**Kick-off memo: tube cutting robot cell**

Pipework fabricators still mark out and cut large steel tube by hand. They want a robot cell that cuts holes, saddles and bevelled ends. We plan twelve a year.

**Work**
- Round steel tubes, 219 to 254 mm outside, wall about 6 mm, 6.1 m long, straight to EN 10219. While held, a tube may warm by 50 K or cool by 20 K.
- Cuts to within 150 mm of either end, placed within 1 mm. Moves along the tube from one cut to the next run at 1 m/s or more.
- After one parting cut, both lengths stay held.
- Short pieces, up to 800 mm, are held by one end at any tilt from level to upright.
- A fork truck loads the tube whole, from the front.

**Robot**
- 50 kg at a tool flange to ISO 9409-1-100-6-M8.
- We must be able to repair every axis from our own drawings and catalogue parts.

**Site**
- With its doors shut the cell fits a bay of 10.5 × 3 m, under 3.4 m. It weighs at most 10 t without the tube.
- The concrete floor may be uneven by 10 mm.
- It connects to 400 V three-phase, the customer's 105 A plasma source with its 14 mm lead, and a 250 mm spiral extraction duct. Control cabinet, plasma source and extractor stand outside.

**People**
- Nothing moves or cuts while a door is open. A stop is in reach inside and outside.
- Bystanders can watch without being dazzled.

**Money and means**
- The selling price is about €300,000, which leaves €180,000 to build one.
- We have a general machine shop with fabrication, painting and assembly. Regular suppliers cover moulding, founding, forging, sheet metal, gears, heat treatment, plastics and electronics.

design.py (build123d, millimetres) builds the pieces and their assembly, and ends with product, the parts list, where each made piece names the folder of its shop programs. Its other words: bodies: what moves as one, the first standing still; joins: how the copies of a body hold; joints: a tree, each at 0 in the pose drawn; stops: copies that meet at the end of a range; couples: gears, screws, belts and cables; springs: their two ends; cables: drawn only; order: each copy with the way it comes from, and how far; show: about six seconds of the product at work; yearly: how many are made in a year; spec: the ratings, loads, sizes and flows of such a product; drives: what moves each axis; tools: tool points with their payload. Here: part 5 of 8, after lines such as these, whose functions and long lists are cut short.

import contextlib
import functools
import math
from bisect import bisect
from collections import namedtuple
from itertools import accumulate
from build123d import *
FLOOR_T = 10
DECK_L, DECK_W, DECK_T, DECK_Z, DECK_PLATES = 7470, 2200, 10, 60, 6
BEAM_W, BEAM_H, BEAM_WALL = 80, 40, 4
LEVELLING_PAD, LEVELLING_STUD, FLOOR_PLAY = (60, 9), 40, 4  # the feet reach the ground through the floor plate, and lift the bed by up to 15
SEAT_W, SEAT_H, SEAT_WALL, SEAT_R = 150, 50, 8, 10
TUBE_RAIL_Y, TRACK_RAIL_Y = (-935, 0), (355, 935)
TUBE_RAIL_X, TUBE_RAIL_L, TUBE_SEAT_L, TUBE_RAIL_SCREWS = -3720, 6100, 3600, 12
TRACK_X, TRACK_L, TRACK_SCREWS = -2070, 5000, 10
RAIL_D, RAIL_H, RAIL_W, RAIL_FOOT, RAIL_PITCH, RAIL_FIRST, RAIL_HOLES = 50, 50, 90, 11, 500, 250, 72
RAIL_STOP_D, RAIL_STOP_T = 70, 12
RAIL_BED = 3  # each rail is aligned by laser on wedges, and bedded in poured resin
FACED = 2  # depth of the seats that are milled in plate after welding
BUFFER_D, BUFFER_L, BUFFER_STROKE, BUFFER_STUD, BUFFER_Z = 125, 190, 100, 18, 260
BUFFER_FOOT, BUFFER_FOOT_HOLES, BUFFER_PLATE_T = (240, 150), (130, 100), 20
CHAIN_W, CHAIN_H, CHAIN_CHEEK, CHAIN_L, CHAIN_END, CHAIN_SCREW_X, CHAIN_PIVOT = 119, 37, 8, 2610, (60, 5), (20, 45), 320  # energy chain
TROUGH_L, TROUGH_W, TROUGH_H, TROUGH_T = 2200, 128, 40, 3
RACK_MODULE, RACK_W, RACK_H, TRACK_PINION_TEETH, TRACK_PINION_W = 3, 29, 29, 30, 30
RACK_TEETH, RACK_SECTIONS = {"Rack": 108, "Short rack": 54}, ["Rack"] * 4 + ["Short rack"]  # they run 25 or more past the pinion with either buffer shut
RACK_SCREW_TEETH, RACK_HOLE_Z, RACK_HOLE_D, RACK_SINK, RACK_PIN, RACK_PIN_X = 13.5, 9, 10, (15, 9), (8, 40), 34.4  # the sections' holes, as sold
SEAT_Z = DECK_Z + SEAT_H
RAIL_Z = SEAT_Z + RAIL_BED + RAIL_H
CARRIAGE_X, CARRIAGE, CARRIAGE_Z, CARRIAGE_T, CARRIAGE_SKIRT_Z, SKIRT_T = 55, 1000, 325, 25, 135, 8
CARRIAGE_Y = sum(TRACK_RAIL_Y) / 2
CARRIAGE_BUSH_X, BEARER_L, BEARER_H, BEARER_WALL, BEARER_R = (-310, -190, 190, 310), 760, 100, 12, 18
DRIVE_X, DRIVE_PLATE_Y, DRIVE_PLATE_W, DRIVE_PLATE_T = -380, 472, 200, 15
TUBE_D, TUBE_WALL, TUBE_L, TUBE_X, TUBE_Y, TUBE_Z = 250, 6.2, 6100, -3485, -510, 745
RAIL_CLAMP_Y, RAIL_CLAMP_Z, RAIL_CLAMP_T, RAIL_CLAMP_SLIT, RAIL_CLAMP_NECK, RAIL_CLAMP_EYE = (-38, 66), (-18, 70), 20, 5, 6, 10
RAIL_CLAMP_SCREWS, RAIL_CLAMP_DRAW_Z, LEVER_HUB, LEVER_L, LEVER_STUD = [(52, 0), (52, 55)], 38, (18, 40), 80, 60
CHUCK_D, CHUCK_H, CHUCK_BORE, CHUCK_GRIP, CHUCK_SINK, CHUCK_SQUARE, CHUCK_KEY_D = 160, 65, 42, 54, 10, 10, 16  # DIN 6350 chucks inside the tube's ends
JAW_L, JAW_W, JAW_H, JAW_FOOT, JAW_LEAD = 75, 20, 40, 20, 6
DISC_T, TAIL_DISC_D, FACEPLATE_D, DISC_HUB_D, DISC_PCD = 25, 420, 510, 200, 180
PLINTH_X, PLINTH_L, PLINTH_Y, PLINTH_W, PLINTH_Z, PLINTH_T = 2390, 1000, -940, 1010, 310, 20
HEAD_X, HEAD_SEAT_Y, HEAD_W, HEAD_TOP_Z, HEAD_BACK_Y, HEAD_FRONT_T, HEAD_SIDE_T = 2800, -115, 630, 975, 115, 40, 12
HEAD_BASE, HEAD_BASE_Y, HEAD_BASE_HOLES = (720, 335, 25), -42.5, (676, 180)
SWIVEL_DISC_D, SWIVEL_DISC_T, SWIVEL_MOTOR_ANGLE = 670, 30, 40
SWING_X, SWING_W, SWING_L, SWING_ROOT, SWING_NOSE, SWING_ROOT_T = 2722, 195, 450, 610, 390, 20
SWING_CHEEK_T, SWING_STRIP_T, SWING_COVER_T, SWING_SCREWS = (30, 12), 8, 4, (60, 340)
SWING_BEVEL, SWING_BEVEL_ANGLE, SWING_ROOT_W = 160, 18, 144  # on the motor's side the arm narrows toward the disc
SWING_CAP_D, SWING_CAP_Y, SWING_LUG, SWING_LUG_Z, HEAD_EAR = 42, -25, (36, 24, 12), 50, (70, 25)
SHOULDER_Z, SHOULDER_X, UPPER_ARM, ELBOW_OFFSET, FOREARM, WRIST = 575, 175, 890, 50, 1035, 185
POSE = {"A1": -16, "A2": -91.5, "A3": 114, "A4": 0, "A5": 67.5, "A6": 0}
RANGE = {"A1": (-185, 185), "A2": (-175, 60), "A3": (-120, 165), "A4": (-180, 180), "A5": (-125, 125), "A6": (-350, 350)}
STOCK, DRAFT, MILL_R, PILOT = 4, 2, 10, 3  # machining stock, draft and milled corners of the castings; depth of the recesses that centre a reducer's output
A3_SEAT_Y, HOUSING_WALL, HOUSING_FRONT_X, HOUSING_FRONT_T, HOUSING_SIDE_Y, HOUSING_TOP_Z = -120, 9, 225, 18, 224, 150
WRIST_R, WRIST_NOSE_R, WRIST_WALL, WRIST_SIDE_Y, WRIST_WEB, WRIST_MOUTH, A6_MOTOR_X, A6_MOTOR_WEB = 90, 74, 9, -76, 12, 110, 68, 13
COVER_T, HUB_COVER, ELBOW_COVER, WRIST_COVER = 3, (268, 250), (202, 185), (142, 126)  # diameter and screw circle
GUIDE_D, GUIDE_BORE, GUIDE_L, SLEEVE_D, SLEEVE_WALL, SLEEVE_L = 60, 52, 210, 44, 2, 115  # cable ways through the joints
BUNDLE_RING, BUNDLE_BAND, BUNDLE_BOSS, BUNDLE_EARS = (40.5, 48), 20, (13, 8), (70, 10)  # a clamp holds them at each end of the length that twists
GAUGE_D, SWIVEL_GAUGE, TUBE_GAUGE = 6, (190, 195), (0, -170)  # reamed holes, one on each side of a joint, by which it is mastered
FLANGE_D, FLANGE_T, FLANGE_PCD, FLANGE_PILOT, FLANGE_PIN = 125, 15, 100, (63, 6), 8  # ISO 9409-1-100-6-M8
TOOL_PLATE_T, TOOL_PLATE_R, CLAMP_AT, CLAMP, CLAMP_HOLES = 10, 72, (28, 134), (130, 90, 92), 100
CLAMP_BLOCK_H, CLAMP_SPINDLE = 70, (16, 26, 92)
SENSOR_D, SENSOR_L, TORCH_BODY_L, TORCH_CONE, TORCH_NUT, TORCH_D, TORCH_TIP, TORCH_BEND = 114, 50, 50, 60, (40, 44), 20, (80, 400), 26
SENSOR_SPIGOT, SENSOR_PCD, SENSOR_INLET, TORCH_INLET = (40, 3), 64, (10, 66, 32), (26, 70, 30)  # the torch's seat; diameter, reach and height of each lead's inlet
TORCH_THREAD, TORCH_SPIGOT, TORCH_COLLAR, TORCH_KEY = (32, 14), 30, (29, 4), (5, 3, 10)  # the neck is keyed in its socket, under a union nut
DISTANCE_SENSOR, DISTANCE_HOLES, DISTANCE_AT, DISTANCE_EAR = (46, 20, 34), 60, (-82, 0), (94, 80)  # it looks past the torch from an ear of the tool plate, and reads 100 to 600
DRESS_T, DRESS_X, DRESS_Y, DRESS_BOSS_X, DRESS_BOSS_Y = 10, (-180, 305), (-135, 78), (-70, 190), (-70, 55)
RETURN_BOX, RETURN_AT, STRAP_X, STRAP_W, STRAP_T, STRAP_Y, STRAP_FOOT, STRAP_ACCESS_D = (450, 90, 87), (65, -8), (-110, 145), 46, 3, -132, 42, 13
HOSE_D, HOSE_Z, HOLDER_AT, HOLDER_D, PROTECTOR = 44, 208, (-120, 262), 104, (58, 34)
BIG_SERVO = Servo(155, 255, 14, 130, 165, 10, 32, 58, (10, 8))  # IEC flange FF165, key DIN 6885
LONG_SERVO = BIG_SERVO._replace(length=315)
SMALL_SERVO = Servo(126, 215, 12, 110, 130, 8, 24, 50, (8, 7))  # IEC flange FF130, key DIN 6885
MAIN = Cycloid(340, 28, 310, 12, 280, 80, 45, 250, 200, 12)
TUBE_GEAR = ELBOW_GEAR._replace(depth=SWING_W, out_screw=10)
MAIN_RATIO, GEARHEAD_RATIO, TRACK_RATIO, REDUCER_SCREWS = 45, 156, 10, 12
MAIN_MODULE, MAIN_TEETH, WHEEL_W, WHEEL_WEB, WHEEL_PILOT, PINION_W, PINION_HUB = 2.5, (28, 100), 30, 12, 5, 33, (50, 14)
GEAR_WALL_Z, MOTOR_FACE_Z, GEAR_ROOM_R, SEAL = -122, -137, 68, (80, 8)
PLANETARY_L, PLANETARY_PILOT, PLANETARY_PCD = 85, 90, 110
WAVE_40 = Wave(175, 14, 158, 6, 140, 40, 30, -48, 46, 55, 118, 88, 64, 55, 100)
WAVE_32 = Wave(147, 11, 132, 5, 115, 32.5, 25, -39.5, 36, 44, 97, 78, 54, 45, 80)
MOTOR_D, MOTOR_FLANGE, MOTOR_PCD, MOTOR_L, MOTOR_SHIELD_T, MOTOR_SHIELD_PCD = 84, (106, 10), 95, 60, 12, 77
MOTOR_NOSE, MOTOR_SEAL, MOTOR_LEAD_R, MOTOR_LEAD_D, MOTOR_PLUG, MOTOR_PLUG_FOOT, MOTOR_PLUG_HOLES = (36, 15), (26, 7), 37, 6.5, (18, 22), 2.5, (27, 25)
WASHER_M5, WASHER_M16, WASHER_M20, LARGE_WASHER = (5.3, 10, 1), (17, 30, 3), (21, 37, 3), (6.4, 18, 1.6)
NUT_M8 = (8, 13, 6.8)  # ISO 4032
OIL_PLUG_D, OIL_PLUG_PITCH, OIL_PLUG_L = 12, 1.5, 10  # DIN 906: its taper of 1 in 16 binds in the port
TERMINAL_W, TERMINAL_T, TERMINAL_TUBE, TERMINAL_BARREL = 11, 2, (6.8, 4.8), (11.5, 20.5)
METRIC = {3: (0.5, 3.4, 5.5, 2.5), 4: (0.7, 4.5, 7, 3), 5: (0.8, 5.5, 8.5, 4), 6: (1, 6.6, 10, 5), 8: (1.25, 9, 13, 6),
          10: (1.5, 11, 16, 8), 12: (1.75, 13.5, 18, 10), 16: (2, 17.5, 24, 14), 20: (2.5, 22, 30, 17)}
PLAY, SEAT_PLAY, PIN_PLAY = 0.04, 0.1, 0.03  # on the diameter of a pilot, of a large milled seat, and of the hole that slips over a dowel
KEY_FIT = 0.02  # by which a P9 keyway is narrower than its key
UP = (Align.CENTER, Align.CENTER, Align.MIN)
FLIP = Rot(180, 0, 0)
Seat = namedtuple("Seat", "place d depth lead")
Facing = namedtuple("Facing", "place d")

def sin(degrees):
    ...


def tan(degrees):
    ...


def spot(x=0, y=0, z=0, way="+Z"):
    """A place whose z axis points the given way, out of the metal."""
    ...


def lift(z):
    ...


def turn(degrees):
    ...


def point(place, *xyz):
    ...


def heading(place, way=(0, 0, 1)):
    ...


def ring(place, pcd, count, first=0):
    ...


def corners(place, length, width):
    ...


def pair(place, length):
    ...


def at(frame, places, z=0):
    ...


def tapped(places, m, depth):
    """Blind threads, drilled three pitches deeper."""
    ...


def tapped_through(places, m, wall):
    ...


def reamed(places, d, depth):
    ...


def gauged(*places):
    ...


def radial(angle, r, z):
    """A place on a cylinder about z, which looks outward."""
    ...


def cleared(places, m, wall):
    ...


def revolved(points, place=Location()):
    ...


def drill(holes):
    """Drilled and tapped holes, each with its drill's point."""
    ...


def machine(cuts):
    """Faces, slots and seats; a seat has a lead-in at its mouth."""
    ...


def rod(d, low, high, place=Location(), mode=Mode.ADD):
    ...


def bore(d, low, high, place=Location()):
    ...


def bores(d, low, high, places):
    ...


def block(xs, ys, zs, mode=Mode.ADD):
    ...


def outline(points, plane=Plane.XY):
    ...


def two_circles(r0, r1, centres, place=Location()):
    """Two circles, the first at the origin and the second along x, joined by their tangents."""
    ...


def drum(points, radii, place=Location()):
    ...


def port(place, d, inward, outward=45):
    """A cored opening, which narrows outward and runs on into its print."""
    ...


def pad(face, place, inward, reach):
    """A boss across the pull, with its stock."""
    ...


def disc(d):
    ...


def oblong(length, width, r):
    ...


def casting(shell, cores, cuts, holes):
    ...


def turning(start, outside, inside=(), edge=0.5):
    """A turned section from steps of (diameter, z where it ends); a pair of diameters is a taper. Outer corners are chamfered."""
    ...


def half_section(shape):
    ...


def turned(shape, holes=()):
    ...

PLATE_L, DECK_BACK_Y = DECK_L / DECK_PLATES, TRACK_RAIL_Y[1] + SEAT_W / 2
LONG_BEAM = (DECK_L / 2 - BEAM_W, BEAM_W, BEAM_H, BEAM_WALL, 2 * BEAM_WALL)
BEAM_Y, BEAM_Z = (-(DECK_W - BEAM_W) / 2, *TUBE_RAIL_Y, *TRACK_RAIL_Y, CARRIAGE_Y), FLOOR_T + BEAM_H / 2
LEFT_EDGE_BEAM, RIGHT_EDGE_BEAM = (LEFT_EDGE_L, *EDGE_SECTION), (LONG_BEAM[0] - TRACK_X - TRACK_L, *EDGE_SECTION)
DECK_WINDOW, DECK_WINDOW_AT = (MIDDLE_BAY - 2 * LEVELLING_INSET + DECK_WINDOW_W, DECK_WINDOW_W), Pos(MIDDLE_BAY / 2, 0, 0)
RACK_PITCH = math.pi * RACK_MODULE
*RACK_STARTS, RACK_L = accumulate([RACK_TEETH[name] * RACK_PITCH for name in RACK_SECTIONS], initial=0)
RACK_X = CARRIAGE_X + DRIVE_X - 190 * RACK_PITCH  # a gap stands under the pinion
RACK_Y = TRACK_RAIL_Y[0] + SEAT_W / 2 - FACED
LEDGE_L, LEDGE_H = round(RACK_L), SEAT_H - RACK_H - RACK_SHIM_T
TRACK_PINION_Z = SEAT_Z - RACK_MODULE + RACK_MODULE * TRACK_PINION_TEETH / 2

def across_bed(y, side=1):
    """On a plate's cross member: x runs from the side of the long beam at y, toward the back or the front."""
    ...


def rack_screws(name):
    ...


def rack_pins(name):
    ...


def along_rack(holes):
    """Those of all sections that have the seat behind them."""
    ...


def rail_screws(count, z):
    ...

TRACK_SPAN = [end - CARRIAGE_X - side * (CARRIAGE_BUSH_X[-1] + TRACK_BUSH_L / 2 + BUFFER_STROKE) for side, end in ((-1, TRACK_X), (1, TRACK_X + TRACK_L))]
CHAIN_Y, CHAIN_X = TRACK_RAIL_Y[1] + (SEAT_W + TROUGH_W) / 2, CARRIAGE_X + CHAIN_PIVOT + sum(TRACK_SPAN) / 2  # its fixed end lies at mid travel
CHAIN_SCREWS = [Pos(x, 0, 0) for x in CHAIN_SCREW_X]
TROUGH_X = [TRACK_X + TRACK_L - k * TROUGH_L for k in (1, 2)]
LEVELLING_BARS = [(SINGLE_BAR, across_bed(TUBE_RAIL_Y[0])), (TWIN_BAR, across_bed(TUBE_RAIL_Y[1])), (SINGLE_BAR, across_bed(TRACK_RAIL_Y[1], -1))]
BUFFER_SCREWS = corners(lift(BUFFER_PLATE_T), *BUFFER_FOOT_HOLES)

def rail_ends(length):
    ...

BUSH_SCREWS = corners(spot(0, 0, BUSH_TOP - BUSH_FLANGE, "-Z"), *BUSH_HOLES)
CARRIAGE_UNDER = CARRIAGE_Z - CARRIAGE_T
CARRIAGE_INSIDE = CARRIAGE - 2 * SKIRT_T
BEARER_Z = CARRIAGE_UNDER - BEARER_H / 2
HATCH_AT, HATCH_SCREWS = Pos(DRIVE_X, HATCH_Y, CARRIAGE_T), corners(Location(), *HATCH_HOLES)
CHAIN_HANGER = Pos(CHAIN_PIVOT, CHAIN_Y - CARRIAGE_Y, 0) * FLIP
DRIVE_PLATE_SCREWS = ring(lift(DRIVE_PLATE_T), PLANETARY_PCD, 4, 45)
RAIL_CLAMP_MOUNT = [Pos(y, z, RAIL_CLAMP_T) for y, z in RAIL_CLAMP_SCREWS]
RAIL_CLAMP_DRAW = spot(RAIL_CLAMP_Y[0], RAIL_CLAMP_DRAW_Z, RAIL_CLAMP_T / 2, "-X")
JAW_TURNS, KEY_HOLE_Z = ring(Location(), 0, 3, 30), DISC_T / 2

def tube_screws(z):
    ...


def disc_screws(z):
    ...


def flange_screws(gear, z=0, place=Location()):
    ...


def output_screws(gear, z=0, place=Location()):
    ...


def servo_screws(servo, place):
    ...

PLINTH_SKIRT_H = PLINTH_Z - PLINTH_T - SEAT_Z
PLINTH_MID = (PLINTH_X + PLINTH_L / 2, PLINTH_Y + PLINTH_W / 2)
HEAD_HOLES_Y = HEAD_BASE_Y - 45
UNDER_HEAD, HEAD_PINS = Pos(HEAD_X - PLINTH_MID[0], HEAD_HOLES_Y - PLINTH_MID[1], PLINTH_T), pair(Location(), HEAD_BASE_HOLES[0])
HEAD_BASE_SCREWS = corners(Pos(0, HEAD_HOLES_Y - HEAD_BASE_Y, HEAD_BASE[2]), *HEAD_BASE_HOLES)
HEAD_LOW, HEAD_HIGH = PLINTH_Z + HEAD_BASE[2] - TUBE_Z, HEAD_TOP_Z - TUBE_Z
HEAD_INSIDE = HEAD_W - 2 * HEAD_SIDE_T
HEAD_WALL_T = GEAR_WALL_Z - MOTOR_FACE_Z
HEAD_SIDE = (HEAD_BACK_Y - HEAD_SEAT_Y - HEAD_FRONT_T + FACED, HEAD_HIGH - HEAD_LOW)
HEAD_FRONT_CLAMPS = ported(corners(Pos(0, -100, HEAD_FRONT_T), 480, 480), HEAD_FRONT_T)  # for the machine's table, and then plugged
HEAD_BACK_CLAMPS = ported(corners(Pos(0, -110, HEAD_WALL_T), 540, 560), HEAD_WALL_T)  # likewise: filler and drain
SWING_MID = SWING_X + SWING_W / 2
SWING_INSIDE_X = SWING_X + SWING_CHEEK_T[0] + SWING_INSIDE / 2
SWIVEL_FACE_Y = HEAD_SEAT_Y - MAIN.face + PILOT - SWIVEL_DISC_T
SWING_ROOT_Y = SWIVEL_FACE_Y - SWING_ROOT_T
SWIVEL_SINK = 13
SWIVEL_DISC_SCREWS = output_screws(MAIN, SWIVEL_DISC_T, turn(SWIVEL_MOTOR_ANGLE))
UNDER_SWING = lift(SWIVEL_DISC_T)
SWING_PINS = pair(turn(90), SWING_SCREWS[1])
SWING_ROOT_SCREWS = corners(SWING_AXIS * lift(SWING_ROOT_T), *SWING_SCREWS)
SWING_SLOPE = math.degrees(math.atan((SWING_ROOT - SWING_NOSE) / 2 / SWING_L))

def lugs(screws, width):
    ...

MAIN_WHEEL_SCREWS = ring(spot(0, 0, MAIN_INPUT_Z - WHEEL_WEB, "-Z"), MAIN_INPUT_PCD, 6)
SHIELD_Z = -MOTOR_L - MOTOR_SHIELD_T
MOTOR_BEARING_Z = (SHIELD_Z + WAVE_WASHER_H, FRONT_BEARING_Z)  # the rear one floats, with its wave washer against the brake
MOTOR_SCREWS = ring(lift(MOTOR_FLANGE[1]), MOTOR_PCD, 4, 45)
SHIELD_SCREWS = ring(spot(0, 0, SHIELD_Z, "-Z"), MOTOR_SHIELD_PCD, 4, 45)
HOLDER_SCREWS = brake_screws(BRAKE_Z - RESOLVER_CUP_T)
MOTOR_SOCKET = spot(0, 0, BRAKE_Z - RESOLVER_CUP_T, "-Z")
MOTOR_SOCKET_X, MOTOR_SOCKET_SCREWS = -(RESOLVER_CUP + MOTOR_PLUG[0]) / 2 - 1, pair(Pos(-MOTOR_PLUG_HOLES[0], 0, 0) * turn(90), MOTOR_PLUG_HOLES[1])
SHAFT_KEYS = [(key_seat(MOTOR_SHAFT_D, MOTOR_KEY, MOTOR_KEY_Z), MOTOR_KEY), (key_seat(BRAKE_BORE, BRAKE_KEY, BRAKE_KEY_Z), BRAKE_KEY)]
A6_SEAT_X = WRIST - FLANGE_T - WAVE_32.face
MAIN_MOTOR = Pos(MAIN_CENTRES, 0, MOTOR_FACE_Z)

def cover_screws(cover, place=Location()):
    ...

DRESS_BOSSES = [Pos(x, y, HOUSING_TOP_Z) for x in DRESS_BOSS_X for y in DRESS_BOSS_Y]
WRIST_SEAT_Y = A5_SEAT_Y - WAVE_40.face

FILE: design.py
WRIST_FACE, WRIST_FLOOR, WRIST_SIDE = spot(0, WRIST_SEAT_Y + PILOT, 0, "+Y"), spot(0, WRIST_SEAT_Y - WRIST_WEB, 0, "-Y"), spot(0, WRIST_SIDE_Y, 0, "-Y")
A6_DRIVE, A6_MOTOR = spot(A6_SEAT_X, 0, 0, "+X"), spot(A6_MOTOR_X, 0, 0, "+X")
WRIST_CUTS = [Facing(WRIST_FACE, 2 * WRIST_R + 4), Seat(WRIST_FACE, WAVE_40.carrier + SEAT_PLAY, PILOT, 0.5), Seat(WRIST_FACE, SLEEVE_D + PLAY, WRIST_WEB + PILOT + STOCK + 1, 0),
              Facing(WRIST_SIDE, 2 * WRIST_R), Seat(WRIST_SIDE, WRIST_MOUTH, WRIST_WALL + 1, 1), *[Seat(place, 12, STOCK, 0) for place in output_screws(WAVE_40, STOCK, WRIST_FLOOR)],
              Facing(A6_DRIVE, 2 * WRIST_NOSE_R + 6), Seat(A6_DRIVE, WAVE_32.body + SEAT_PLAY, A6_SEAT_X - A6_MOTOR_X, 1), Seat(A6_MOTOR, MOTOR_D, A6_MOTOR_WEB + 1, 1)]
WRIST_HOLES = (cleared(output_screws(WAVE_40, place=WRIST_FACE), 6, WRIST_WEB + PILOT + STOCK) + tapped_through(cover_screws(WRIST_COVER, WRIST_SIDE), 5, WRIST_WALL)
               + tapped(flange_screws(WAVE_32, place=A6_DRIVE), 5, 12) + tapped_through(at(A6_MOTOR, MOTOR_SCREWS, -MOTOR_FLANGE[1]), 5, A6_MOTOR_WEB)
               + gauged(spot(way="-Y") * radial(75, WRIST_R - 2, GAUGE_D - WRIST_SEAT_Y), A6_DRIVE * radial(-75, WRIST_NOSE_R, -2 * GAUGE_D)))


@functools.cache
def wrist_shell():
    low, high = WRIST_SIDE_Y - STOCK, WRIST_SEAT_Y + PILOT + STOCK
    with BuildPart() as shell:
        add(drum([(0, low), *[(WRIST_R - abs(y) * tan(DRAFT), y) for y in (low, 0, high)], (0, high)], {1: 14}, spot(way="+Y")))
        add(pad(disc(2 * WRIST_NOSE_R), A6_DRIVE * turn(90), A6_SEAT_X - 30, WRIST_NOSE_R))
    return shell.part


@functools.cache
def wrist_cores():
    with BuildPart() as core:
        rod(2 * (WRIST_R - WRIST_WALL - 2), WRIST_SIDE_Y + WRIST_WALL, WRIST_SEAT_Y - WRIST_WEB - STOCK, spot(way="+Y"))
        block((A6_MOTOR_X - A6_MOTOR_WEB, WRIST), (-WRIST_R, WRIST_R), (-WRIST_R, WRIST_R), Mode.SUBTRACT)
        add(port(WRIST_SIDE, WRIST_MOUTH - 2 * STOCK, WRIST_WALL + 1))
        rod(MOTOR_D - 2 * STOCK, -A6_MOTOR_WEB - 1, STOCK, A6_MOTOR)
        add(port(A6_DRIVE, WAVE_32.body - STOCK, A6_SEAT_X - A6_MOTOR_X - STOCK))
    return [core.part]


def make_wrist_housing():
    return casting(wrist_shell(), wrist_cores(), WRIST_CUTS, WRIST_HOLES)


# ======== Tool: the flange's face is z = 0; x left and y forward

TOOL_FLANGE = turning(-FLANGE_T - PILOT, [(FLANGE_D, 0)], [(WAVE_32.carrier + PLAY, -FLANGE_T), (WAVE_32.bore, -FLANGE_PILOT[1]), (FLANGE_PILOT[0], 0)])
FLANGE_SINK = 6
FLANGE_SCREWS, TOOL_SCREWS, TOOL_PIN = output_screws(WAVE_32), ring(Location(), FLANGE_PCD, 6), turn(90) * Pos(FLANGE_PCD / 2, 0, 0)
FLANGE_CUTS = [Seat(place, METRIC[5][2] + 1, FLANGE_SINK, 0) for place in FLANGE_SCREWS]
FLANGE_HOLES = (cleared(FLANGE_SCREWS, 5, FLANGE_T) + tapped_through(TOOL_SCREWS, 8, FLANGE_T + PILOT) + reamed([TOOL_PIN], FLANGE_PIN, FLANGE_PIN + 1)
                + gauged(radial(-75, FLANGE_D / 2, -FLANGE_T / 2)))
CLAMP_PLACE = spot(*CLAMP_AT, 0, "-Z")
CLAMP_SCREWS, SPINDLE_PLACE = pair(Location(), CLAMP_HOLES), spot(-CLAMP[0] / 2, 0, CLAMP_BLOCK_H - 14, "-X")
DISTANCE_MOUNT, DISTANCE_SCREWS = Pos(*DISTANCE_AT, TOOL_PLATE_T) * turn(90), pair(Location(), DISTANCE_HOLES)
TOOL_PLATE_HOLES = (cleared(at(lift(TOOL_PLATE_T), TOOL_SCREWS), 8, TOOL_PLATE_T) + reamed([TOOL_PIN * lift(TOOL_PLATE_T)], FLANGE_PIN + PIN_PLAY, TOOL_PLATE_T + 1)
                    + cleared(at(CLAMP_PLACE, CLAMP_SCREWS), 8, TOOL_PLATE_T) + tapped_through(at(DISTANCE_MOUNT, DISTANCE_SCREWS), 6, TOOL_PLATE_T))
TOOL_PLATE_CUTS = [Seat(lift(TOOL_PLATE_T), FLANGE_PILOT[0], TOOL_PLATE_T, 0.5)]
CENTRING_RING = turning(0.5 - FLANGE_PILOT[1], *[[(d, TOOL_PLATE_T + FLANGE_PILOT[1] - 0.5)] for d in (FLANGE_PILOT[0] - PLAY, WAVE_32.bore)])
SENSOR_GRIP = 12
TORCH_BODY_Z, TORCH_BODY_SCREWS = TOOL_PLATE_T + SENSOR_L, ring(Location(), SENSOR_PCD, 4, 45)
TORCH_Z = TORCH_BODY_Z + TORCH_BODY_L + TORCH_CONE


def make_tool_flange():
    with BuildPart() as flange:
        revolve(half_section(TOOL_FLANGE), Axis.Z)
        machine(FLANGE_CUTS)
        drill(FLANGE_HOLES)
    return flange.part


def make_tool_plate():
    with BuildPart() as tool_plate:
        with BuildSketch():
            Circle(TOOL_PLATE_R)
            with Locations((CLAMP_AT[0] / 2, CLAMP_AT[1] / 2)):
                Rectangle(CLAMP[1], CLAMP_AT[1])
            with Locations((-DISTANCE_EAR[0] / 2, 0)):
                RectangleRounded(*DISTANCE_EAR, 6)
            with Locations(CLAMP_AT):
                RectangleRounded(*CLAMP[:2], 12)
                Circle(HOSE_D / 2, mode=Mode.SUBTRACT)
        extrude(amount=TOOL_PLATE_T)
        machine(TOOL_PLATE_CUTS)
        drill(TOOL_PLATE_HOLES)
    return tool_plate.part


def make_centring_ring():
    """The tool plate's spigot, which enters the ISO 9409-1 pilots of the flange and of the collision sensor."""
    return turned(CENTRING_RING)


def lead_inlet(inlet):
    return spot(0, inlet[1], inlet[2], "+Y")


def make_collision_sensor():
    """Its sprung seat carries the torch; only its own 24 V cable enters it."""
    r = SENSOR_D / 2
    with BuildPart() as sensor:
        add(drum([(0, 0), (r + 2, 0), (r + 2, SENSOR_GRIP), (r, SENSOR_GRIP), (r, SENSOR_L), (0, SENSOR_L)], {4: 1}))
        rod(SENSOR_SPIGOT[0] - PLAY, 0, SENSOR_SPIGOT[1], lift(SENSOR_L))
        rod(SENSOR_INLET[0], -r / 2, 0, lead_inlet(SENSOR_INLET))
        bores(METRIC[8][1], 0, SENSOR_GRIP, TOOL_SCREWS)
        bores(METRIC[8][2] + 3, SENSOR_GRIP, SENSOR_L, TOOL_SCREWS)
        bores(6, SENSOR_L - 16, SENSOR_L, TORCH_BODY_SCREWS)
        bore(FLANGE_PILOT[0], 0, FLANGE_PILOT[1])
        bore(FLANGE_PIN + PIN_PLAY, 0, FLANGE_PIN, TOOL_PIN)
    return sensor.part


def make_distance_sensor():
    """Its laser looks along z, past the torch."""
    with BuildPart() as sensor:
        Box(*DISTANCE_SENSOR, align=UP)
        lugs(DISTANCE_SCREWS, DISTANCE_SENSOR[1])
    return sensor.part


def make_torch_body():
    """Its plastic housing insulates it from screws and sensor. The lead is coupled at its side, and a brass core takes current, pilot arc and air to the neck's socket."""
    r, tip = SENSOR_D / 2, TORCH_BODY_L + TORCH_CONE
    mouth = tip + TORCH_THREAD[1]
    with BuildPart() as torch:
        add(drum([(0, 0), (r, 0), (r, TORCH_BODY_L), (TORCH_NUT[0] / 2 + 4, tip), (0, tip)], {2: 20}))
        rod(TORCH_INLET[0], -r / 2, 0, lead_inlet(TORCH_INLET))
        rod(TORCH_THREAD[0], tip, mouth)
        bore(SENSOR_SPIGOT[0], 0, SENSOR_SPIGOT[1] + 1)
        bores(METRIC[6][1], 0, SENSOR_GRIP, TORCH_BODY_SCREWS)
        bores(METRIC[6][2] + 1, SENSOR_GRIP, tip, TORCH_BODY_SCREWS)
        bore(TORCH_D + PLAY, mouth - TORCH_SPIGOT - 1, mouth)
        block((0, TORCH_D / 2 + TORCH_KEY[1] + 0.3), (-TORCH_KEY[0] / 2, TORCH_KEY[0] / 2), (mouth - TORCH_KEY[2] - 1, mouth), Mode.SUBTRACT)
    return torch.part


TORCH_KNEE = TORCH_TIP[1] - TORCH_Z - TORCH_TIP[0] / tan(TORCH_BEND)


def make_torch():
    """Neck with its key, collar and nozzle."""
    knee = Pos(0, 0, TORCH_KNEE) * Rot(-TORCH_BEND, 0, 0)
    length, mouth = TORCH_TIP[0] / sin(TORCH_BEND), TORCH_THREAD[1]
    with BuildPart() as torch:
        rod(TORCH_COLLAR[0], mouth, mouth + TORCH_COLLAR[1])
        block((0, TORCH_D / 2 + TORCH_KEY[1]), (KEY_FIT - TORCH_KEY[0] / 2, TORCH_KEY[0] / 2 - KEY_FIT), (mouth - TORCH_KEY[2], mouth))
        with Locations(knee):
            Sphere(TORCH_D / 2 + 2)
        rod(TORCH_D, mouth - TORCH_SPIGOT, TORCH_KNEE)
        add(revolved([(0, 0), (TORCH_D / 2, 0), (TORCH_D / 2, length - 45), (TORCH_D / 2 + 1.5, length - 44), (TORCH_D / 2 + 1.5, length - 16), (4, length), (0, length)], knee))
    return torch.part


def make_torch_nut():
    shoulder = TORCH_THREAD[1] + TORCH_COLLAR[1]
    with BuildPart() as nut:
        add(drum([(0, 1), (TORCH_NUT[0] / 2, 1), (TORCH_NUT[0] / 2, TORCH_NUT[1]), (0, TORCH_NUT[1])], {2: 6}))
        bore(TORCH_THREAD[0], 0, shoulder)
        bore(TORCH_D + 0.5, shoulder, TORCH_NUT[1])
    return nut.part


def make_hose_clamp():
    with BuildPart() as clamp:
        extrude(oblong(*CLAMP[:2], 12), amount=CLAMP_BLOCK_H)
        add(drum([(0, 0), (CLAMP[1] / 2 - 2, 0), (CLAMP[1] / 2 - 2, CLAMP[2]), (0, CLAMP[2])], {2: 10}))
        bore(HOSE_D + 1, 0, CLAMP[2])
        bores(8, 0, 18, CLAMP_SCREWS)
        bore(CLAMP_SPINDLE[0], -12, 0, SPINDLE_PLACE)
    return clamp.part


def make_clamp_spindle():
    d, knob, length = CLAMP_SPINDLE
    return turned(turning(-12, [(d, length - knob), (knob, length)], edge=2))


# ======== Hose pack, on the arm housing

DRESS = lift(HOUSING_TOP_Z)
BOX_PLACE = Pos(*RETURN_AT, DRESS_T)
BOX_SCREWS = corners(Location(), RETURN_BOX[0] - 30, RETURN_BOX[1] + 20)
HOLDER_PLACE = Pos(*HOLDER_AT, DRESS_T)
BALL_SCREWS = pair(turn(45), HOLDER_D + 16)
STRAP_PLACES = [Pos(x, STRAP_Y, DRESS_T) for x in STRAP_X]
STRAP_REACH = RETURN_AT[1] - STRAP_Y
STRAP_FOOT_SCREW, STRAP_TOP_SCREW = Pos(0, STRAP_FOOT - 12, STRAP_T), Pos(0, STRAP_REACH, RETURN_BOX[2] + STRAP_T)
DRESS_SCREWS = [place * lift(DRESS_T - HOUSING_TOP_Z) for place in DRESS_BOSSES]
DRESS_HOLES = cleared(DRESS_SCREWS, 8, DRESS_T) + tapped_through(
    at(BOX_PLACE, BOX_SCREWS) + at(HOLDER_PLACE, BALL_SCREWS) + [place * STRAP_FOOT_SCREW * lift(-STRAP_T) for place in STRAP_PLACES], 6, DRESS_T)


def make_hose_plate():
    root = (DRESS_X[0] + 35, DRESS_Y[1] - 35)
    with BuildPart() as hose_plate:
        with BuildSketch():
            with Locations((sum(DRESS_X) / 2, sum(DRESS_Y) / 2)):
                RectangleRounded(DRESS_X[1] - DRESS_X[0], DRESS_Y[1] - DRESS_Y[0], 12)
            add(two_circles(30, 24, math.dist(root, HOLDER_AT), Pos(*root) * turn(math.degrees(math.atan2(HOLDER_AT[1] - root[1], HOLDER_AT[0] - root[0])))))
            with Locations(Pos(*HOLDER_AT) * turn(45)):
                SlotOverall(HOLDER_D + 40, 60)
                Circle(10, mode=Mode.SUBTRACT)
        extrude(amount=DRESS_T)
        drill(DRESS_HOLES)
    return hose_plate.part


def make_return_box():
    """A spring in it takes the hose back when the wrist straightens."""
    length, width, height = RETURN_BOX
    with BuildPart() as box:
        Box(length, width, height, align=UP)
        chamfer(box.edges().filter_by(Axis.X).group_by(Axis.Z)[-1], 12)
        for x in (-1, 1):
            block((x * length / 2, x * (length / 2 - 30)), (-width / 2 - 20, width / 2 + 20), (0, 7))
            rod(HOSE_D + 26, 0, length / 2 + 22, spot(0, 0, HOSE_Z - HOUSING_TOP_Z - DRESS_T, "+X" if x > 0 else "-X"))
        bore(HOSE_D + 1, -length, length, spot(0, 0, HOSE_Z - HOUSING_TOP_Z - DRESS_T, "+X"))
        bores(METRIC[6][1], 0, 7, BOX_SCREWS)
        bores(6, height - 12, height, [Pos(x - RETURN_AT[0], 0, 0) for x in STRAP_X])
    return box.part


def make_hose_strap():
    """A channel on its side: the foot and the top both look toward the box."""
    top, t = RETURN_BOX[2] + STRAP_T, STRAP_T
    with BuildPart() as strap:
        with BuildSketch(Plane.YZ) as side:
            add(outline([(0, 0), (STRAP_FOOT, 0), (STRAP_FOOT, t), (t, t), (t, top - t), (STRAP_REACH + 20, top - t), (STRAP_REACH + 20, top), (0, top)]))
            fillet([v for v in side.vertices() if v.X < t / 2], 2 * t)
            fillet([v for v in side.vertices() if abs(v.X - t) < 0.01], t)
        extrude(amount=STRAP_W / 2, both=True)
        bores(METRIC[6][1], -t, 0, [STRAP_FOOT_SCREW, STRAP_TOP_SCREW])
        bore(STRAP_ACCESS_D, t, top, STRAP_FOOT_SCREW)
    return strap.part


def make_ball_holder():
    r = HOLDER_D / 2
    with BuildPart() as holder:
        add(drum([(10, 0), (r, 0), (r, 0.9 * r), (0.62 * r, 1.5 * r), (HOSE_D / 2 + 0.5, 1.5 * r), (HOSE_D / 2 + 0.5, 12), (10, 12)], {2: 24}))
        with BuildSketch(Plane(turn(45))):
            SlotOverall(HOLDER_D + 36, 24)
            Circle(r - 4, mode=Mode.SUBTRACT)
        extrude(amount=7)
        bores(METRIC[6][1], 0, 7, BALL_SCREWS)
    return holder.part


# ======== Where each copy lies, in the order of assembly

PLACES, BODIES, JOINS, ORDER, JOINTS, COUPLES, DRIVES, STOPS, SPRINGS = {}, {"frame": []}, [], [], [], [], [], [], []
BENCH = [ORDER]
X, Y, Z, BACK = (1, 0, 0), (0, 1, 0), (0, 0, 1), (0, 0, -1)
HERE = Location()


def lay(name, body_name, place):
    PLACES.setdefault(name, []).append(place)
    BODIES.setdefault(body_name, []).append(f"{name}-{len(PLACES[name])}")
    return BODIES[body_name][-1]


def step(copies, place, way, travel):
    BENCH[-1].append({"put": copies, "from": heading(place, way), "travel": travel})
    return copies


def put(name, body_name, place, way=Z, travel=150, **joined):
    """One copy, which comes along a way of its own frame; weld=, glue= or press= name what it is joined to."""
    copy, = step([lay(name, body_name, place)], place, way, travel)
    JOINS.extend([copy, other, how] for how, others in joined.items() for other in ([others] if isinstance(others, str) else others))
    return copy


def unit(parts, way=Z, travel=150):
    """The parts of one bought unit, as (name, body, place)."""
    return step([lay(*part) for part in parts], parts[0][2], way, travel)


def screws(size, body_name, places, kind="Screw", beyond=2):
    """Screws that stand side by side, and come from so far beyond their tips."""
    return step([lay(f"{kind} {size}", body_name, place) for place in places], places[0], Z, int(size.split("x")[1]) + beyond)


def singly(size, body_name, places, sideways=None, **more):
    """One screw at a time; where there is no room behind it, it is first brought in sideways."""
    for place in places:
        screws(size, body_name, [place], **more)
        if sideways:
            last = BENCH[-1][-1]
            last["path"] = [[v * last["travel"] for v in last.pop("from")], list(sideways)]
            del last["travel"]


def close_group(name, place, way, travel):
    ORDER.append({"group": name, "steps": BENCH.pop()})
    step(["@" + name], place, way, travel)


@contextlib.contextmanager
def aside(name, place=HERE, way=Z, travel=150):
    BENCH.append([])
    yield
    close_group(name, place, way, travel)


def hinge(name, on, moves, place, way=Z, span=None, **more):
    JOINTS.append({"name": name, "type": "hinge", "on": on, "moves": moves, "at": point(place), "axis": heading(place, way), **({"range": list(span)} if span else {}), **more})


def slide(name, moves, place, span, on="frame", axis=X, **more):
    JOINTS.append({"name": name, "type": "slide", "on": on, "moves": moves, "at": point(place), "axis": list(axis), "range": list(span), **more})


def spring(name, sizes, place, first, second, way=Z):
    """It stands on the first body, and pushes the second away."""
    SPRINGS.append({"copy": put(name, first, place, way, 30), "from": [first, point(place)], "to": [second, point(place, 0, 0, sizes.fitted_length)]})


def follows(name, on, place, drive, ratio, between, **more):
    """A wheel or rotor that is a body on a hinge of its own."""
    hinge(name, on, name, place)
    COUPLES.append({"follows": name, "drive": drive, **({"ratio": ratio} if ratio else {}), "between": list(between), **more})


def driven(joint, motor, rated, peak, speed):
    DRIVES.append({"joint": joint, "by": list(motor), "rated": rated, "peak": peak, "speed": speed, "brake": True})


def axis_span(name):
    return [limit - POSE[name] for limit in RANGE[name]]


def bearing(name, fixed, turning_body, place, way=Z, travel=60):
    return unit([(f"Bearing {name} outer", fixed, place), (f"Bearing {name} inner", turning_body, place)], way, travel)


def bushes(body_name, xs, rails=TUBE_RAIL_Y, kind="Ball bush"):
    places = [Pos(x, y, RAIL_Z) for y in rails for x in xs]
    copies = step([lay(kind, body_name, place) for place in places], HERE, BACK, 120)
    screws("M8x25", body_name, [place * screw for place in places for screw in BUSH_SCREWS])
    return copies


def rail_clamp(body_name, x, side):
    """On the front rail, against a face at x that looks to that side. Returns it, and a screw head that stands out from it."""
    place = spot(x + (side - 1) * RAIL_CLAMP_T / 2, TUBE_RAIL_Y[0], RAIL_Z, "+X")
    clamp = put("Rail clamp", body_name, place, (0, 0, side), 40)
    heads = screws("M8x30", body_name, [seat if side > 0 else seat * lift(-RAIL_CLAMP_T) * FLIP for seat in at(place, RAIL_CLAMP_MOUNT)])
    put("Clamp lever", body_name, place * RAIL_CLAMP_DRAW * turn(180), Z, LEVER_STUD + 10)
    return clamp, heads[0]


def chuck(body_name, hub, disc_name):
    """Centred in the hub's recess, with the disc round it."""
    back = hub * lift(-CHUCK_SINK)
    put(disc_name, body_name, hub)
    screws("M8x40", body_name, at(hub, disc_screws(DISC_T)))
    unit([("Chuck", body_name, back), *[("Chuck jaw", body_name, place) for place in at(back, JAW_TURNS)]])
    screws("M10x100" if disc_name == "Faceplate" else "M10x70", body_name, at(back, tube_screws(CHUCK_GRIP)), beyond=JAW_H)


def dowels(size, body_name, host, places, sunk):
    copies = step([lay(f"Dowel {size}", body_name, place * lift(-sunk)) for place in places], places[0], Z, sunk + 10)
    JOINS.extend([copy, host, "press"] for copy in copies)


def cable_gland(m, body_name, place, wall):
    put(f"Gland M{m}", body_name, place, Z, 20)
    put(f"Gland nut M{m}", body_name, place * lift(-wall) * FLIP, Z, 12)


def earth_screw(body_name, place):
    put("Earth terminal", body_name, place, Z, 10)
    screws("M6x8", body_name, [place * lift(TERMINAL_T)], "Button screw")


def harness_clamp(body_name, place):
    put("Harness clamp", body_name, place)
    screws("M8x20", body_name, [place * lift(8)])


def bundle_clamp(body_name, place, stud):
    """The stud is turned by its socket, through the open clamp, and a nut locks the two."""
    screws(f"M8x{stud}", body_name, [place * lift(BUNDLE_BOSS[1])], "Set screw")
    put("Nut M8", body_name, place * lift(-NUT_M8[2]), Z, 20)
    put("Bundle clamp", body_name, place, Z, 20)


def oil_plugs(body_name, places):
    for place in places:
        put("Oil plug", body_name, place, Z, OIL_PLUG_L + 4)


def rail_stop(place):
    stop = put("Rail stop", "frame", place, travel=200)
    screws("M12x30", "frame", [place * lift(RAIL_STOP_T)])
    return stop


def main_drive(name, host, drive, motor, output, output_body, rated, speed, kind="Main servomotor"):
    """Hollow cycloidal reducer with its wheel, and a servomotor beside it."""
    wheel_body, rotor_body = f"{name} wheel", f"{name} rotor"
    with aside(f"{name} reducer", drive, Z, 220):
        _, carrier, shaft = unit([("Main reducer", host, drive), ("Main reducer carrier", output_body, output), ("Main reducer input", wheel_body, drive)])
        wheel = put("Main wheel", wheel_body, drive, BACK, 40)
        screws("M8x20", wheel_body, at(drive, MAIN_WHEEL_SCREWS))
    screws("M12x35", host, flange_screws(MAIN, MAIN.flange - MAIN.screw - 1, drive))
    rotor = drive * MAIN_MOTOR * turn(180 / MAIN_TEETH[0])
    with aside(f"{name} motor", drive, BACK, 120):
        servo = unit([(kind, host, motor), (f"{kind} shaft", rotor_body, rotor)])
        small = put("Main pinion", rotor_body, rotor, Z, 70, glue=servo[1])
    screws("M10x30", host, servo_screws(BIG_SERVO, motor * FLIP * lift(BIG_SERVO.flange)), beyond=LONG_SERVO.length)
    follows(wheel_body, host, drive, name, MAIN_RATIO, (shaft, carrier), unit=True)
    follows(rotor_body, host, rotor, wheel_body, -MAIN_TEETH[1] / MAIN_TEETH[0], (small, wheel))
    driven(name, servo, rated, 2 * rated, speed)


def small_servo(host, rotor_body, motor):
    servo = unit([("Servomotor", host, motor), ("Servomotor shaft", rotor_body, motor)], BACK, 80)
    screws("M8x25", host, servo_screws(SMALL_SERVO, motor * FLIP * lift(SMALL_SERVO.flange)), beyond=SMALL_SERVO.length)
    return servo

def gearhead(name, kind, gear, host, drive, output, output_body, rated, speed, sockets=0):
    """Cycloidal gearhead with its servomotor in line."""
    rotor_body, motor = f"{name} rotor", drive * lift(-gear.depth) * turn(sockets)
    with aside(f"{name} drive", drive, Z, gear.depth + SMALL_SERVO.length + 20):
        _, carrier, coupling = unit([(kind, host, drive), (f"{kind} carrier", output_body, output), (f"{kind} input", rotor_body, motor)])
        servo = small_servo(host, rotor_body, motor)
    screws("M8x30", host, flange_screws(gear, gear.flange - gear.screw - 1, drive))
    follows(rotor_body, host, motor, name, GEARHEAD_RATIO, (coupling, carrier), unit=True)
    driven(name, servo, rated, 2 * rated, speed)


def wrist_motor(name, host, place, clocking=0):
    """Returns the stator, the rotor and the shaft, and the shaft's frame."""
    rotor_body, shaft_place = f"{name} rotor", place * turn(clocking)
    with aside(f"{name} motor", place, Z, 220):
        housing = put("Motor housing", host, place)
        stator = put("Stator", host, place, BACK, 70, glue=housing)
        resin = [lay(f"{end} potting", host, place) for end in ("Front", "Rear")]
        BENCH[-1].append({"put": resin, "in_place": "poured"})
        JOINS.extend([copy, stator, "glue"] for copy in resin)
        with aside(f"{name} shaft", place, BACK, 120):
            shaft = put("Motor shaft", rotor_body, shaft_place)
            rotor = put("Rotor", rotor_body, shaft_place, BACK, 120, glue=shaft)
            front = bearing("6002", host, rotor_body, place * lift(MOTOR_BEARING_Z[1]), Z, 70)
        shield = put("Motor shield", host, place, BACK, 70)
        screws("M3x20", host, at(place, SHIELD_SCREWS))
        put("Lead sleeve", host, place * Pos(-MOTOR_LEAD_R, 0, SHIELD_Z), BACK, 30, glue=shield)
        rear = bearing("6002", host, rotor_body, place * lift(MOTOR_BEARING_Z[0]), BACK, 70)
        JOINS.extend([[rear[1], shaft, "press"], [front[1], shaft, "press"], [front[0], housing, "press"]])
        put("Wave washer", host, place * lift(SHIELD_Z), BACK, 70)
        put("Motor seal", host, place * lift(MOTOR_NOSE[1] - MOTOR_SEAL[1]), Z, 50, press=housing)
        for key_name, (seat, _) in zip(("Key 5x5x20", "Key 4x4x16"), SHAFT_KEYS):
            put(key_name, rotor_body, shaft_place * seat, Z, 10, press=shaft)
        unit([("Brake", host, place), ("Brake disc", rotor_body, shaft_place)], BACK, 60)
        put("Resolver rotor", rotor_body, shaft_place, BACK, 30, glue=shaft)
        holder = put("Resolver holder", host, place, BACK, 30)
        screws("M4x45", host, at(place, HOLDER_SCREWS))
        put("Resolver stator", host, place, BACK, 30, glue=holder)
        put("Motor socket", host, place * MOTOR_SOCKET, Z, 30)
        screws("M3x6", host, at(place * MOTOR_SOCKET, MOTOR_SOCKET_SCREWS, MOTOR_PLUG_FOOT), beyond=20)
    step([lay("Washer M5", host, seat) for seat in at(place, MOTOR_SCREWS)], place, Z, 110)
    screws("M5x20", host, at(place, MOTOR_SCREWS, WASHER_M5[2]), beyond=90)
    return (stator, rotor), shaft, shaft_place


def hollow_unit(kind, host, drive, output_body, output, input_body):
    return unit([(kind, host, drive), (f"{kind} output", output_body, output), (f"{kind} input", input_body, drive)])


def cover(name, size, body_name, place):
    put(name, body_name, place, Z, 20)
    screws("M5x12", body_name, cover_screws(size, place * lift(COVER_T)), "Button screw")


# ---- Bed
PLATES = [Pos((k + 0.5) * PLATE_L - DECK_L / 2, 0, 0) for k in range(DECK_PLATES)]
FLOOR = []
for place in PLATES:
    FLOOR.append(put("Floor plate", "frame", place, weld=FLOOR[-1:]))
FLOOR_ENDS = [put("Floor end plate", "frame", turn(angle) * Pos(DECK_L / 2, 0, 0), weld=floor) for angle, floor in ((180, FLOOR[0]), (0, FLOOR[-1]))]


def beneath(plates, x, length):
    return [copy for k, copy in enumerate(plates) if x - PLATE_L < k * PLATE_L - DECK_L / 2 < x + length]


BEAMS = [{y: put("Long beam", "frame", Pos(x, y, BEAM_Z), weld=beneath(FLOOR, x, LONG_BEAM[0])) for y in BEAM_Y} for x in (-LONG_BEAM[0], 0)]
for side, floor in ((-1, FLOOR[0]), (1, FLOOR[-1])):
    put("End beam", "frame", Pos(side * (DECK_L - BEAM_W) / 2, -DECK_W / 2, BEAM_Z) * turn(90), weld=floor)


def cross_member(frame, floor, beams):
    """From the front rail's beam to the back rail's; returns its three bars."""
    ends = (TUBE_RAIL_Y[:1], (TUBE_RAIL_Y[1], TRACK_RAIL_Y[0]), (CARRIAGE_Y, TRACK_RAIL_Y[1]))
    bars = [put(bar.name, "frame", frame * place, weld=[floor, *[beams[y] for y in ys]]) for (bar, place), ys in zip(LEVELLING_BARS, ends)]
    put("Cross beam", "frame", frame * across_bed(TUBE_RAIL_Y[1], -1), weld=[floor, bars[0], beams[TUBE_RAIL_Y[1]]])
    put("Short cross beam", "frame", frame * across_bed(TRACK_RAIL_Y[0]), weld=[floor, beams[TRACK_RAIL_Y[0]], beams[CARRIAGE_Y]])
    return bars


CROSS_MEMBERS = [cross_member(place * lift(BEAM_Z), FLOOR[k], BEAMS[2 * k // DECK_PLATES]) for k, place in enumerate(PLATES)]
for x in TROUGH_X:
    put("Trough", "frame", Pos(x, CHAIN_Y, FLOOR_T), weld=beneath(FLOOR, x, TROUGH_L))
DECK = []
for k, place in enumerate(PLATES):
    DECK.append(put("Deck plate", "frame", place * lift(DECK_Z - DECK_T), weld=[*DECK[-1:], *BEAMS[2 * k // DECK_PLATES].values()]))
for name, x, (length, width, height, *_) in (("Left edge beam", -LONG_BEAM[0], LEFT_EDGE_BEAM), ("Right edge beam", TRACK_X + TRACK_L, RIGHT_EDGE_BEAM)):
    put(name, "frame", Pos(x, DECK_BACK_Y + width / 2, FLOOR_T + height / 2), weld=beneath(FLOOR, x, length) + beneath(DECK, x, length))


def seat(name, x, y, length):
    return put(name, "frame", Pos(x, y, SEAT_Z - SEAT_H / 2), weld=beneath(DECK, x, length))


for y in TUBE_RAIL_Y:
    seat("Tube rail seat", TUBE_RAIL_X, y, TUBE_SEAT_L)
HEAD_SEATS = [seat("Head rail seat", TUBE_RAIL_X + TUBE_SEAT_L, y, TUBE_SEAT_L) for y in TUBE_RAIL_Y]
rack_seat, _ = [seat(name, TRACK_X, y, TRACK_L) for name, y in zip(("Rack seat", "Track seat"), TRACK_RAIL_Y)]
LEDGE = Pos(RACK_X, RACK_Y + FACED, DECK_Z)
ledge = put("Rack ledge", "frame", LEDGE, weld=beneath(DECK, RACK_X, LEDGE_L))
BUFFER_PLACES = [Pos(CARRIAGE_X + end, CARRIAGE_Y, DECK_Z) * turn(angle) * Pos(CARRIAGE / 2 + BUFFER_L, 0, 0) for end, angle in zip(TRACK_SPAN, (180, 0))]
BUFFER_FOOT_AT = Pos((BUFFER_FOOT[0] - BUFFER_PLATE_T) / 2, 0, 0)
for place in BUFFER_PLACES:
    put("Buffer seat", "frame", place * BUFFER_FOOT_AT, weld=DECK[int((place.position.X + DECK_L / 2) // PLATE_L)])

PLINTH_SKIRT_Z = SEAT_Z + PLINTH_SKIRT_H / 2
PLINTH_BACK = spot(PLINTH_MID[0], PLINTH_Y + PLINTH_W - SKIRT_T, PLINTH_SKIRT_Z, "+Y")
PLINTH = [put("Plinth front", "frame", spot(PLINTH_MID[0], PLINTH_Y + SKIRT_T, PLINTH_SKIRT_Z, "-Y"), Y, weld=HEAD_SEATS[0]),
          put("Plinth back", "frame", PLINTH_BACK, Y, weld=HEAD_SEATS[1])]
PLINTH += [put("Plinth end", "frame", spot(x, PLINTH_MID[1], PLINTH_SKIRT_Z, "+X"), Y, 200, weld=PLINTH[:2] + HEAD_SEATS) for x in (PLINTH_X, PLINTH_X + PLINTH_L - SKIRT_T)]
plinth = put("Plinth top", "frame", Pos(*PLINTH_MID, PLINTH_Z - PLINTH_T), weld=PLINTH)

for frame, bars in zip(PLATES, CROSS_MEMBERS):  # the feet are screwed in from below while the painted bed is on trestles
    step([lay("Levelling foot", "frame", frame * place * Pos(x, 0, 0)) for bar, place in LEVELLING_BARS for x in bar.feet], HERE, BACK, LEVELLING_STUD + 2 * FLOOR_T)
    for (_, place), bar in zip(LEVELLING_BARS, bars):
        put("Deck lid", "frame", frame * place * DECK_WINDOW_AT * lift(DECK_Z - DECK_T), Z, 2 * DECK_T, rests=bar)

RAILS = {}
for name, x, ys, count in (("Tube rail", TUBE_RAIL_X, TUBE_RAIL_Y, TUBE_RAIL_SCREWS), ("Track rail", TRACK_X, TRACK_RAIL_Y, TRACK_SCREWS)):
    RAILS[name] = [put(name, "frame", Pos(x, y, SEAT_Z + RAIL_BED)) for y in ys]
    screws("M8x25", "frame", [Pos(x, y, SEAT_Z + RAIL_BED) * screw for y in ys for screw in rail_screws(count, RAIL_FOOT)])
    ORDER.append({"put": [lay(f"{name} bedding", "frame", Pos(x, y, SEAT_Z)) for y in ys], "in_place": "poured"})

RACK, RACKS = Pos(RACK_X, RACK_Y, SEAT_Z), []
put("Rack shim", "frame", LEDGE * lift(LEDGE_H), glue=ledge)
for name, x in zip(RACK_SECTIONS, RACK_STARTS):
    RACKS.append(put(name, "frame", RACK * Pos(x, 0, 0)))
    screws("M8x30", "frame", at(RACK * Pos(x, 0, 0), rack_screws(name), -RACK_SINK[1]), beyond=RACK_W)
dowels("8x40", "frame", rack_seat, at(RACK, along_rack(rack_pins)), RACK_PIN[1])

# ---- Carriage and its drive: it is pushed on with the brake lifted, and its pinion rolls into the rack
CARRIAGE_AT = Pos(CARRIAGE_X, CARRIAGE_Y, 0)
TRACK_DRIVE = spot(CARRIAGE_X + DRIVE_X, DRIVE_PLATE_Y + DRIVE_PLATE_T, TRACK_PINION_Z, "-Y")
TRACK_MOTOR = TRACK_DRIVE * lift(-PLANETARY_L)
CARRIAGE_TOP = CARRIAGE_AT * lift(CARRIAGE_UNDER)
CHAIN_ANCHOR = Pos(CHAIN_X, CHAIN_Y, FLOOR_T + TROUGH_T)
put("Chain end", "frame", CHAIN_ANCHOR)
screws("M6x16", "frame", at(CHAIN_ANCHOR, CHAIN_SCREWS, CHAIN_END[1]), "Button screw")
with aside("carriage", HERE, (-1, 0, 0), CARRIAGE_X + CARRIAGE - TRACK_X):
    carriage_top = top = put("Carriage top", "carriage", CARRIAGE_TOP)
    for y in TRACK_RAIL_Y:
        put("Carriage bearer", "carriage", Pos(CARRIAGE_X - BEARER_L / 2, y, BEARER_Z), BACK, 200, weld=top)
    put("Drive plate", "carriage", TRACK_DRIVE, (0, -1, 0), 200, weld=top)
    sides = [put("Carriage side", "carriage", CARRIAGE_AT * spot(0, y, (CARRIAGE_UNDER + CARRIAGE_SKIRT_Z) / 2, "-Y"), (0, -1, 0), weld=top) for y in (SKIRT_T - CARRIAGE / 2, CARRIAGE / 2)]
    carriage_ends = [put(name, "carriage", CARRIAGE_AT * spot(x, 0, 0, "+X"), (0, -1, 0), 200, weld=[top, *beside])
                     for name, x, beside in (("Carriage short end", -CARRIAGE / 2, sides[:1]), ("Carriage end", CARRIAGE_INSIDE / 2, sides))]
    with aside("track drive", TRACK_DRIVE, BACK, 62):
        _, track_shaft, track_input = unit([("Planetary gearbox", "carriage", TRACK_DRIVE), ("Planetary gearbox output", "track pinion", TRACK_DRIVE * turn(-90)),
                                            ("Planetary gearbox input", "track rotor", TRACK_MOTOR)])
        track_motor = small_servo("carriage", "track rotor", TRACK_MOTOR)
    screws("M8x30", "carriage", at(TRACK_DRIVE, DRIVE_PLATE_SCREWS))
    track_pinion = put("Track pinion", "track pinion", TRACK_DRIVE * turn(-90), Z, 60, glue=track_shaft)
    bushes("carriage", [CARRIAGE_X + x for x in CARRIAGE_BUSH_X], TRACK_RAIL_Y, "Track bush")  # 2.5 kN each at full reach and payload
    put("Chain end", "carriage", CARRIAGE_TOP * CHAIN_HANGER, Z, 200)
    screws("M6x16", "carriage", at(CARRIAGE_TOP * CHAIN_HANGER, CHAIN_SCREWS, CHAIN_END[1]), "Button screw")
    put("Hatch cover", "carriage", CARRIAGE_TOP * HATCH_AT)
    screws("M6x12", "carriage", at(CARRIAGE_TOP * HATCH_AT, HATCH_SCREWS, COVER_T), "Button screw")
for y in TRACK_RAIL_Y:
    for end in rail_ends(TRACK_L):
        rail_stop(Pos(TRACK_X, y, SEAT_Z + RAIL_BED) * end)
for side, place, at_end, skirt in zip(("left", "right"), BUFFER_PLACES, TRACK_SPAN, carriage_ends):
    foot_place, face = place * BUFFER_FOOT_AT * lift(BUFFER_PLATE_T), place * spot(0, 0, BUFFER_Z - DECK_Z, "-X")
    with aside(f"{side} buffer bracket"):
        foot = put("Buffer foot", "frame", foot_place)
        front = put("Buffer plate", "frame", face * lift(-BUFFER_PLATE_T), Y, weld=foot)
        put("Buffer gusset", "frame", place * spot(BUFFER_PLATE_T, BUFFER_PLATE_T / 2, 2 * BUFFER_PLATE_T, "-Y"), Y, weld=[foot, front])
    screws("M16x35", "frame", at(foot_place, BUFFER_SCREWS))
    STOPS.append({"joint": "track", "at": at_end, "between": [skirt, put("Buffer", "frame", face, Z, 40)]})
slide("track", "carriage", Pos(CARRIAGE_X, TRACK_RAIL_Y[0], RAIL_Z), TRACK_SPAN)  # the controller stops 20 short of each buffer
follows("track pinion", "carriage", TRACK_DRIVE, "track", -360 / (RACK_PITCH * TRACK_PINION_TEETH), (track_pinion, RACKS[bisect(RACK_STARTS, CARRIAGE_X + DRIVE_X - RACK_X) - 1]))
follows("track rotor", "carriage", TRACK_MOTOR, "track pinion", TRACK_RATIO, (track_input, track_shaft), unit=True)
driven("track", track_motor, 2200, 5000, 1200)

# ---- Headstock
SWIVEL_DRIVE = spot(HEAD_X, HEAD_SEAT_Y, TUBE_Z, "-Y") * turn(SWIVEL_MOTOR_ANGLE)
SWIVEL_MOTOR = SWIVEL_DRIVE * MAIN_MOTOR * turn(180 - SWIVEL_MOTOR_ANGLE)
HEAD_FRONT, HEAD_BACK = spot(HEAD_X, HEAD_SEAT_Y + HEAD_FRONT_T - FACED, TUBE_Z, "-Y"), spot(HEAD_X, HEAD_SEAT_Y - GEAR_WALL_Z, TUBE_Z, "+Y")
HEAD_FOOT = Pos(HEAD_X, HEAD_BASE_Y, PLINTH_Z)
SWIVEL_DISC = spot(HEAD_X, SWIVEL_FACE_Y + SWIVEL_DISC_T, TUBE_Z, "-Y")
SWING = spot(SWING_X + SWING_ROOT_W / 2, SWIVEL_FACE_Y, TUBE_Z, "-Y")
SWING_EDGES = [Pos(SWING_INSIDE_X, SWING_ROOT_Y - SWING_L / 2, TUBE_Z) * side * lift((SWING_ROOT + SWING_NOSE) / 4) * Rot(SWING_SLOPE, 0, 0) for side in (HERE, Rot(0, 180, 0))]
SWING_FACE = spot(SWING_X, TUBE_Y, TUBE_Z, "-X")
TUBE_DRIVE = SWING_FACE * lift(-FACED)
dowels("12x40", "frame", plinth, at(Pos(HEAD_X, HEAD_HOLES_Y, PLINTH_Z), HEAD_PINS), PLINTH_T)
with aside("head housing"):
    foot = put("Head base", "frame", HEAD_FOOT)
    front = put("Head front", "frame", HEAD_FRONT, Y, weld=foot)
    sides = [put("Head side", "frame", spot(HEAD_X + x, HEAD_BACK_Y - HEAD_SIDE[0] / 2, TUBE_Z + (HEAD_LOW + HEAD_HIGH) / 2, "+X"), Y, weld=[foot, front]) for x in (-HEAD_W / 2, HEAD_INSIDE / 2)]
    back = put("Head back", "frame", HEAD_BACK, Z, 200, weld=[foot, *sides])
    put("Head roof", "frame", Pos(HEAD_X, HEAD_BACK_Y - HEAD_SIDE[0] / 2, HEAD_TOP_Z - HEAD_SIDE_T), weld=[front, back, *sides])
screws("M16x45", "frame", at(HEAD_FOOT, HEAD_BASE_SCREWS))
for wall, holes in ((HEAD_FRONT, HEAD_FRONT_CLAMPS), (HEAD_BACK, HEAD_BACK_CLAMPS)):
    oil_plugs("frame", [wall * hole.place for hole in holes])
put("Shaft seal", "frame", HEAD_BACK * lift(HEAD_WALL_T) * FLIP, BACK, 30, press=back)
main_drive("swivel", "frame", SWIVEL_DRIVE, SWIVEL_MOTOR, SWIVEL_DRIVE, "swing arm", 3000, 45)
swivel_disc = put("Swivel disc", "swing arm", SWIVEL_DISC)
screws("M12x35", "swing arm", at(SWIVEL_DISC, SWIVEL_DISC_SCREWS, -SWIVEL_SINK))
put("Guide tube", "swing arm", SWIVEL_DISC * lift(SWIVEL_DISC_T), Z, GUIDE_L + 10, glue=swivel_disc)
dowels("12x40", "swing arm", swivel_disc, at(SWIVEL_DISC * UNDER_SWING, SWING_PINS), 22)
with aside("swing arm", SWING):
    root = put("Swing root", "swing arm", SWING)
    cheek = put("Swing seat cheek", "swing arm", SWING_FACE * lift(-SWING_CHEEK_T[0]), X, weld=root)
    strips = [put("Swing strip", "swing arm", edge * lie, way, weld=cheek) for edge, lie, way in zip(SWING_EDGES, (lift(-SWING_STRIP_T), Rot(0, 180, 0)), (Z, BACK))]
    cheek = put("Swing back cheek", "swing arm", SWING_FACE * lift(-SWING_W), X, weld=strips)
    put("Swing bevel", "swing arm", Pos(SWING_X + SWING_W - SWING_CHEEK_T[1], SWING_ROOT_Y - SWING_BEVEL, TUBE_Z) * turn(SWING_BEVEL_ANGLE) * spot(way="+X"), weld=[root, cheek, *strips])
screws("M16x45", "swing arm", at(SWING, SWING_ROOT_SCREWS))
gearhead("tube", "Tube gearhead", TUBE_GEAR, "swing arm", TUBE_DRIVE, TUBE_DRIVE, "faceplate", 1490, 90, sockets=90)
SWING_COVER = spot(SWING_MID, SWING_ROOT_Y - SWING_L, TUBE_Z, "-Y")
for edge, host in zip(SWING_EDGES, strips):
    put("Swing cap", "swing arm", edge * Pos(0, SWING_CAP_Y, -SWING_STRIP_T), Z, 20, snap=host)
with aside("swing cover", SWING_COVER):
    nose = put("Swing cover", "swing arm", SWING_COVER)
    for side in (-1, 1):
        put("Swing lug", "swing arm", SWING_COVER * Pos((SWING_LUG[0] - SWING_W) / 2 + 4, side * SWING_LUG_Z, SWING_COVER_T), weld=nose)
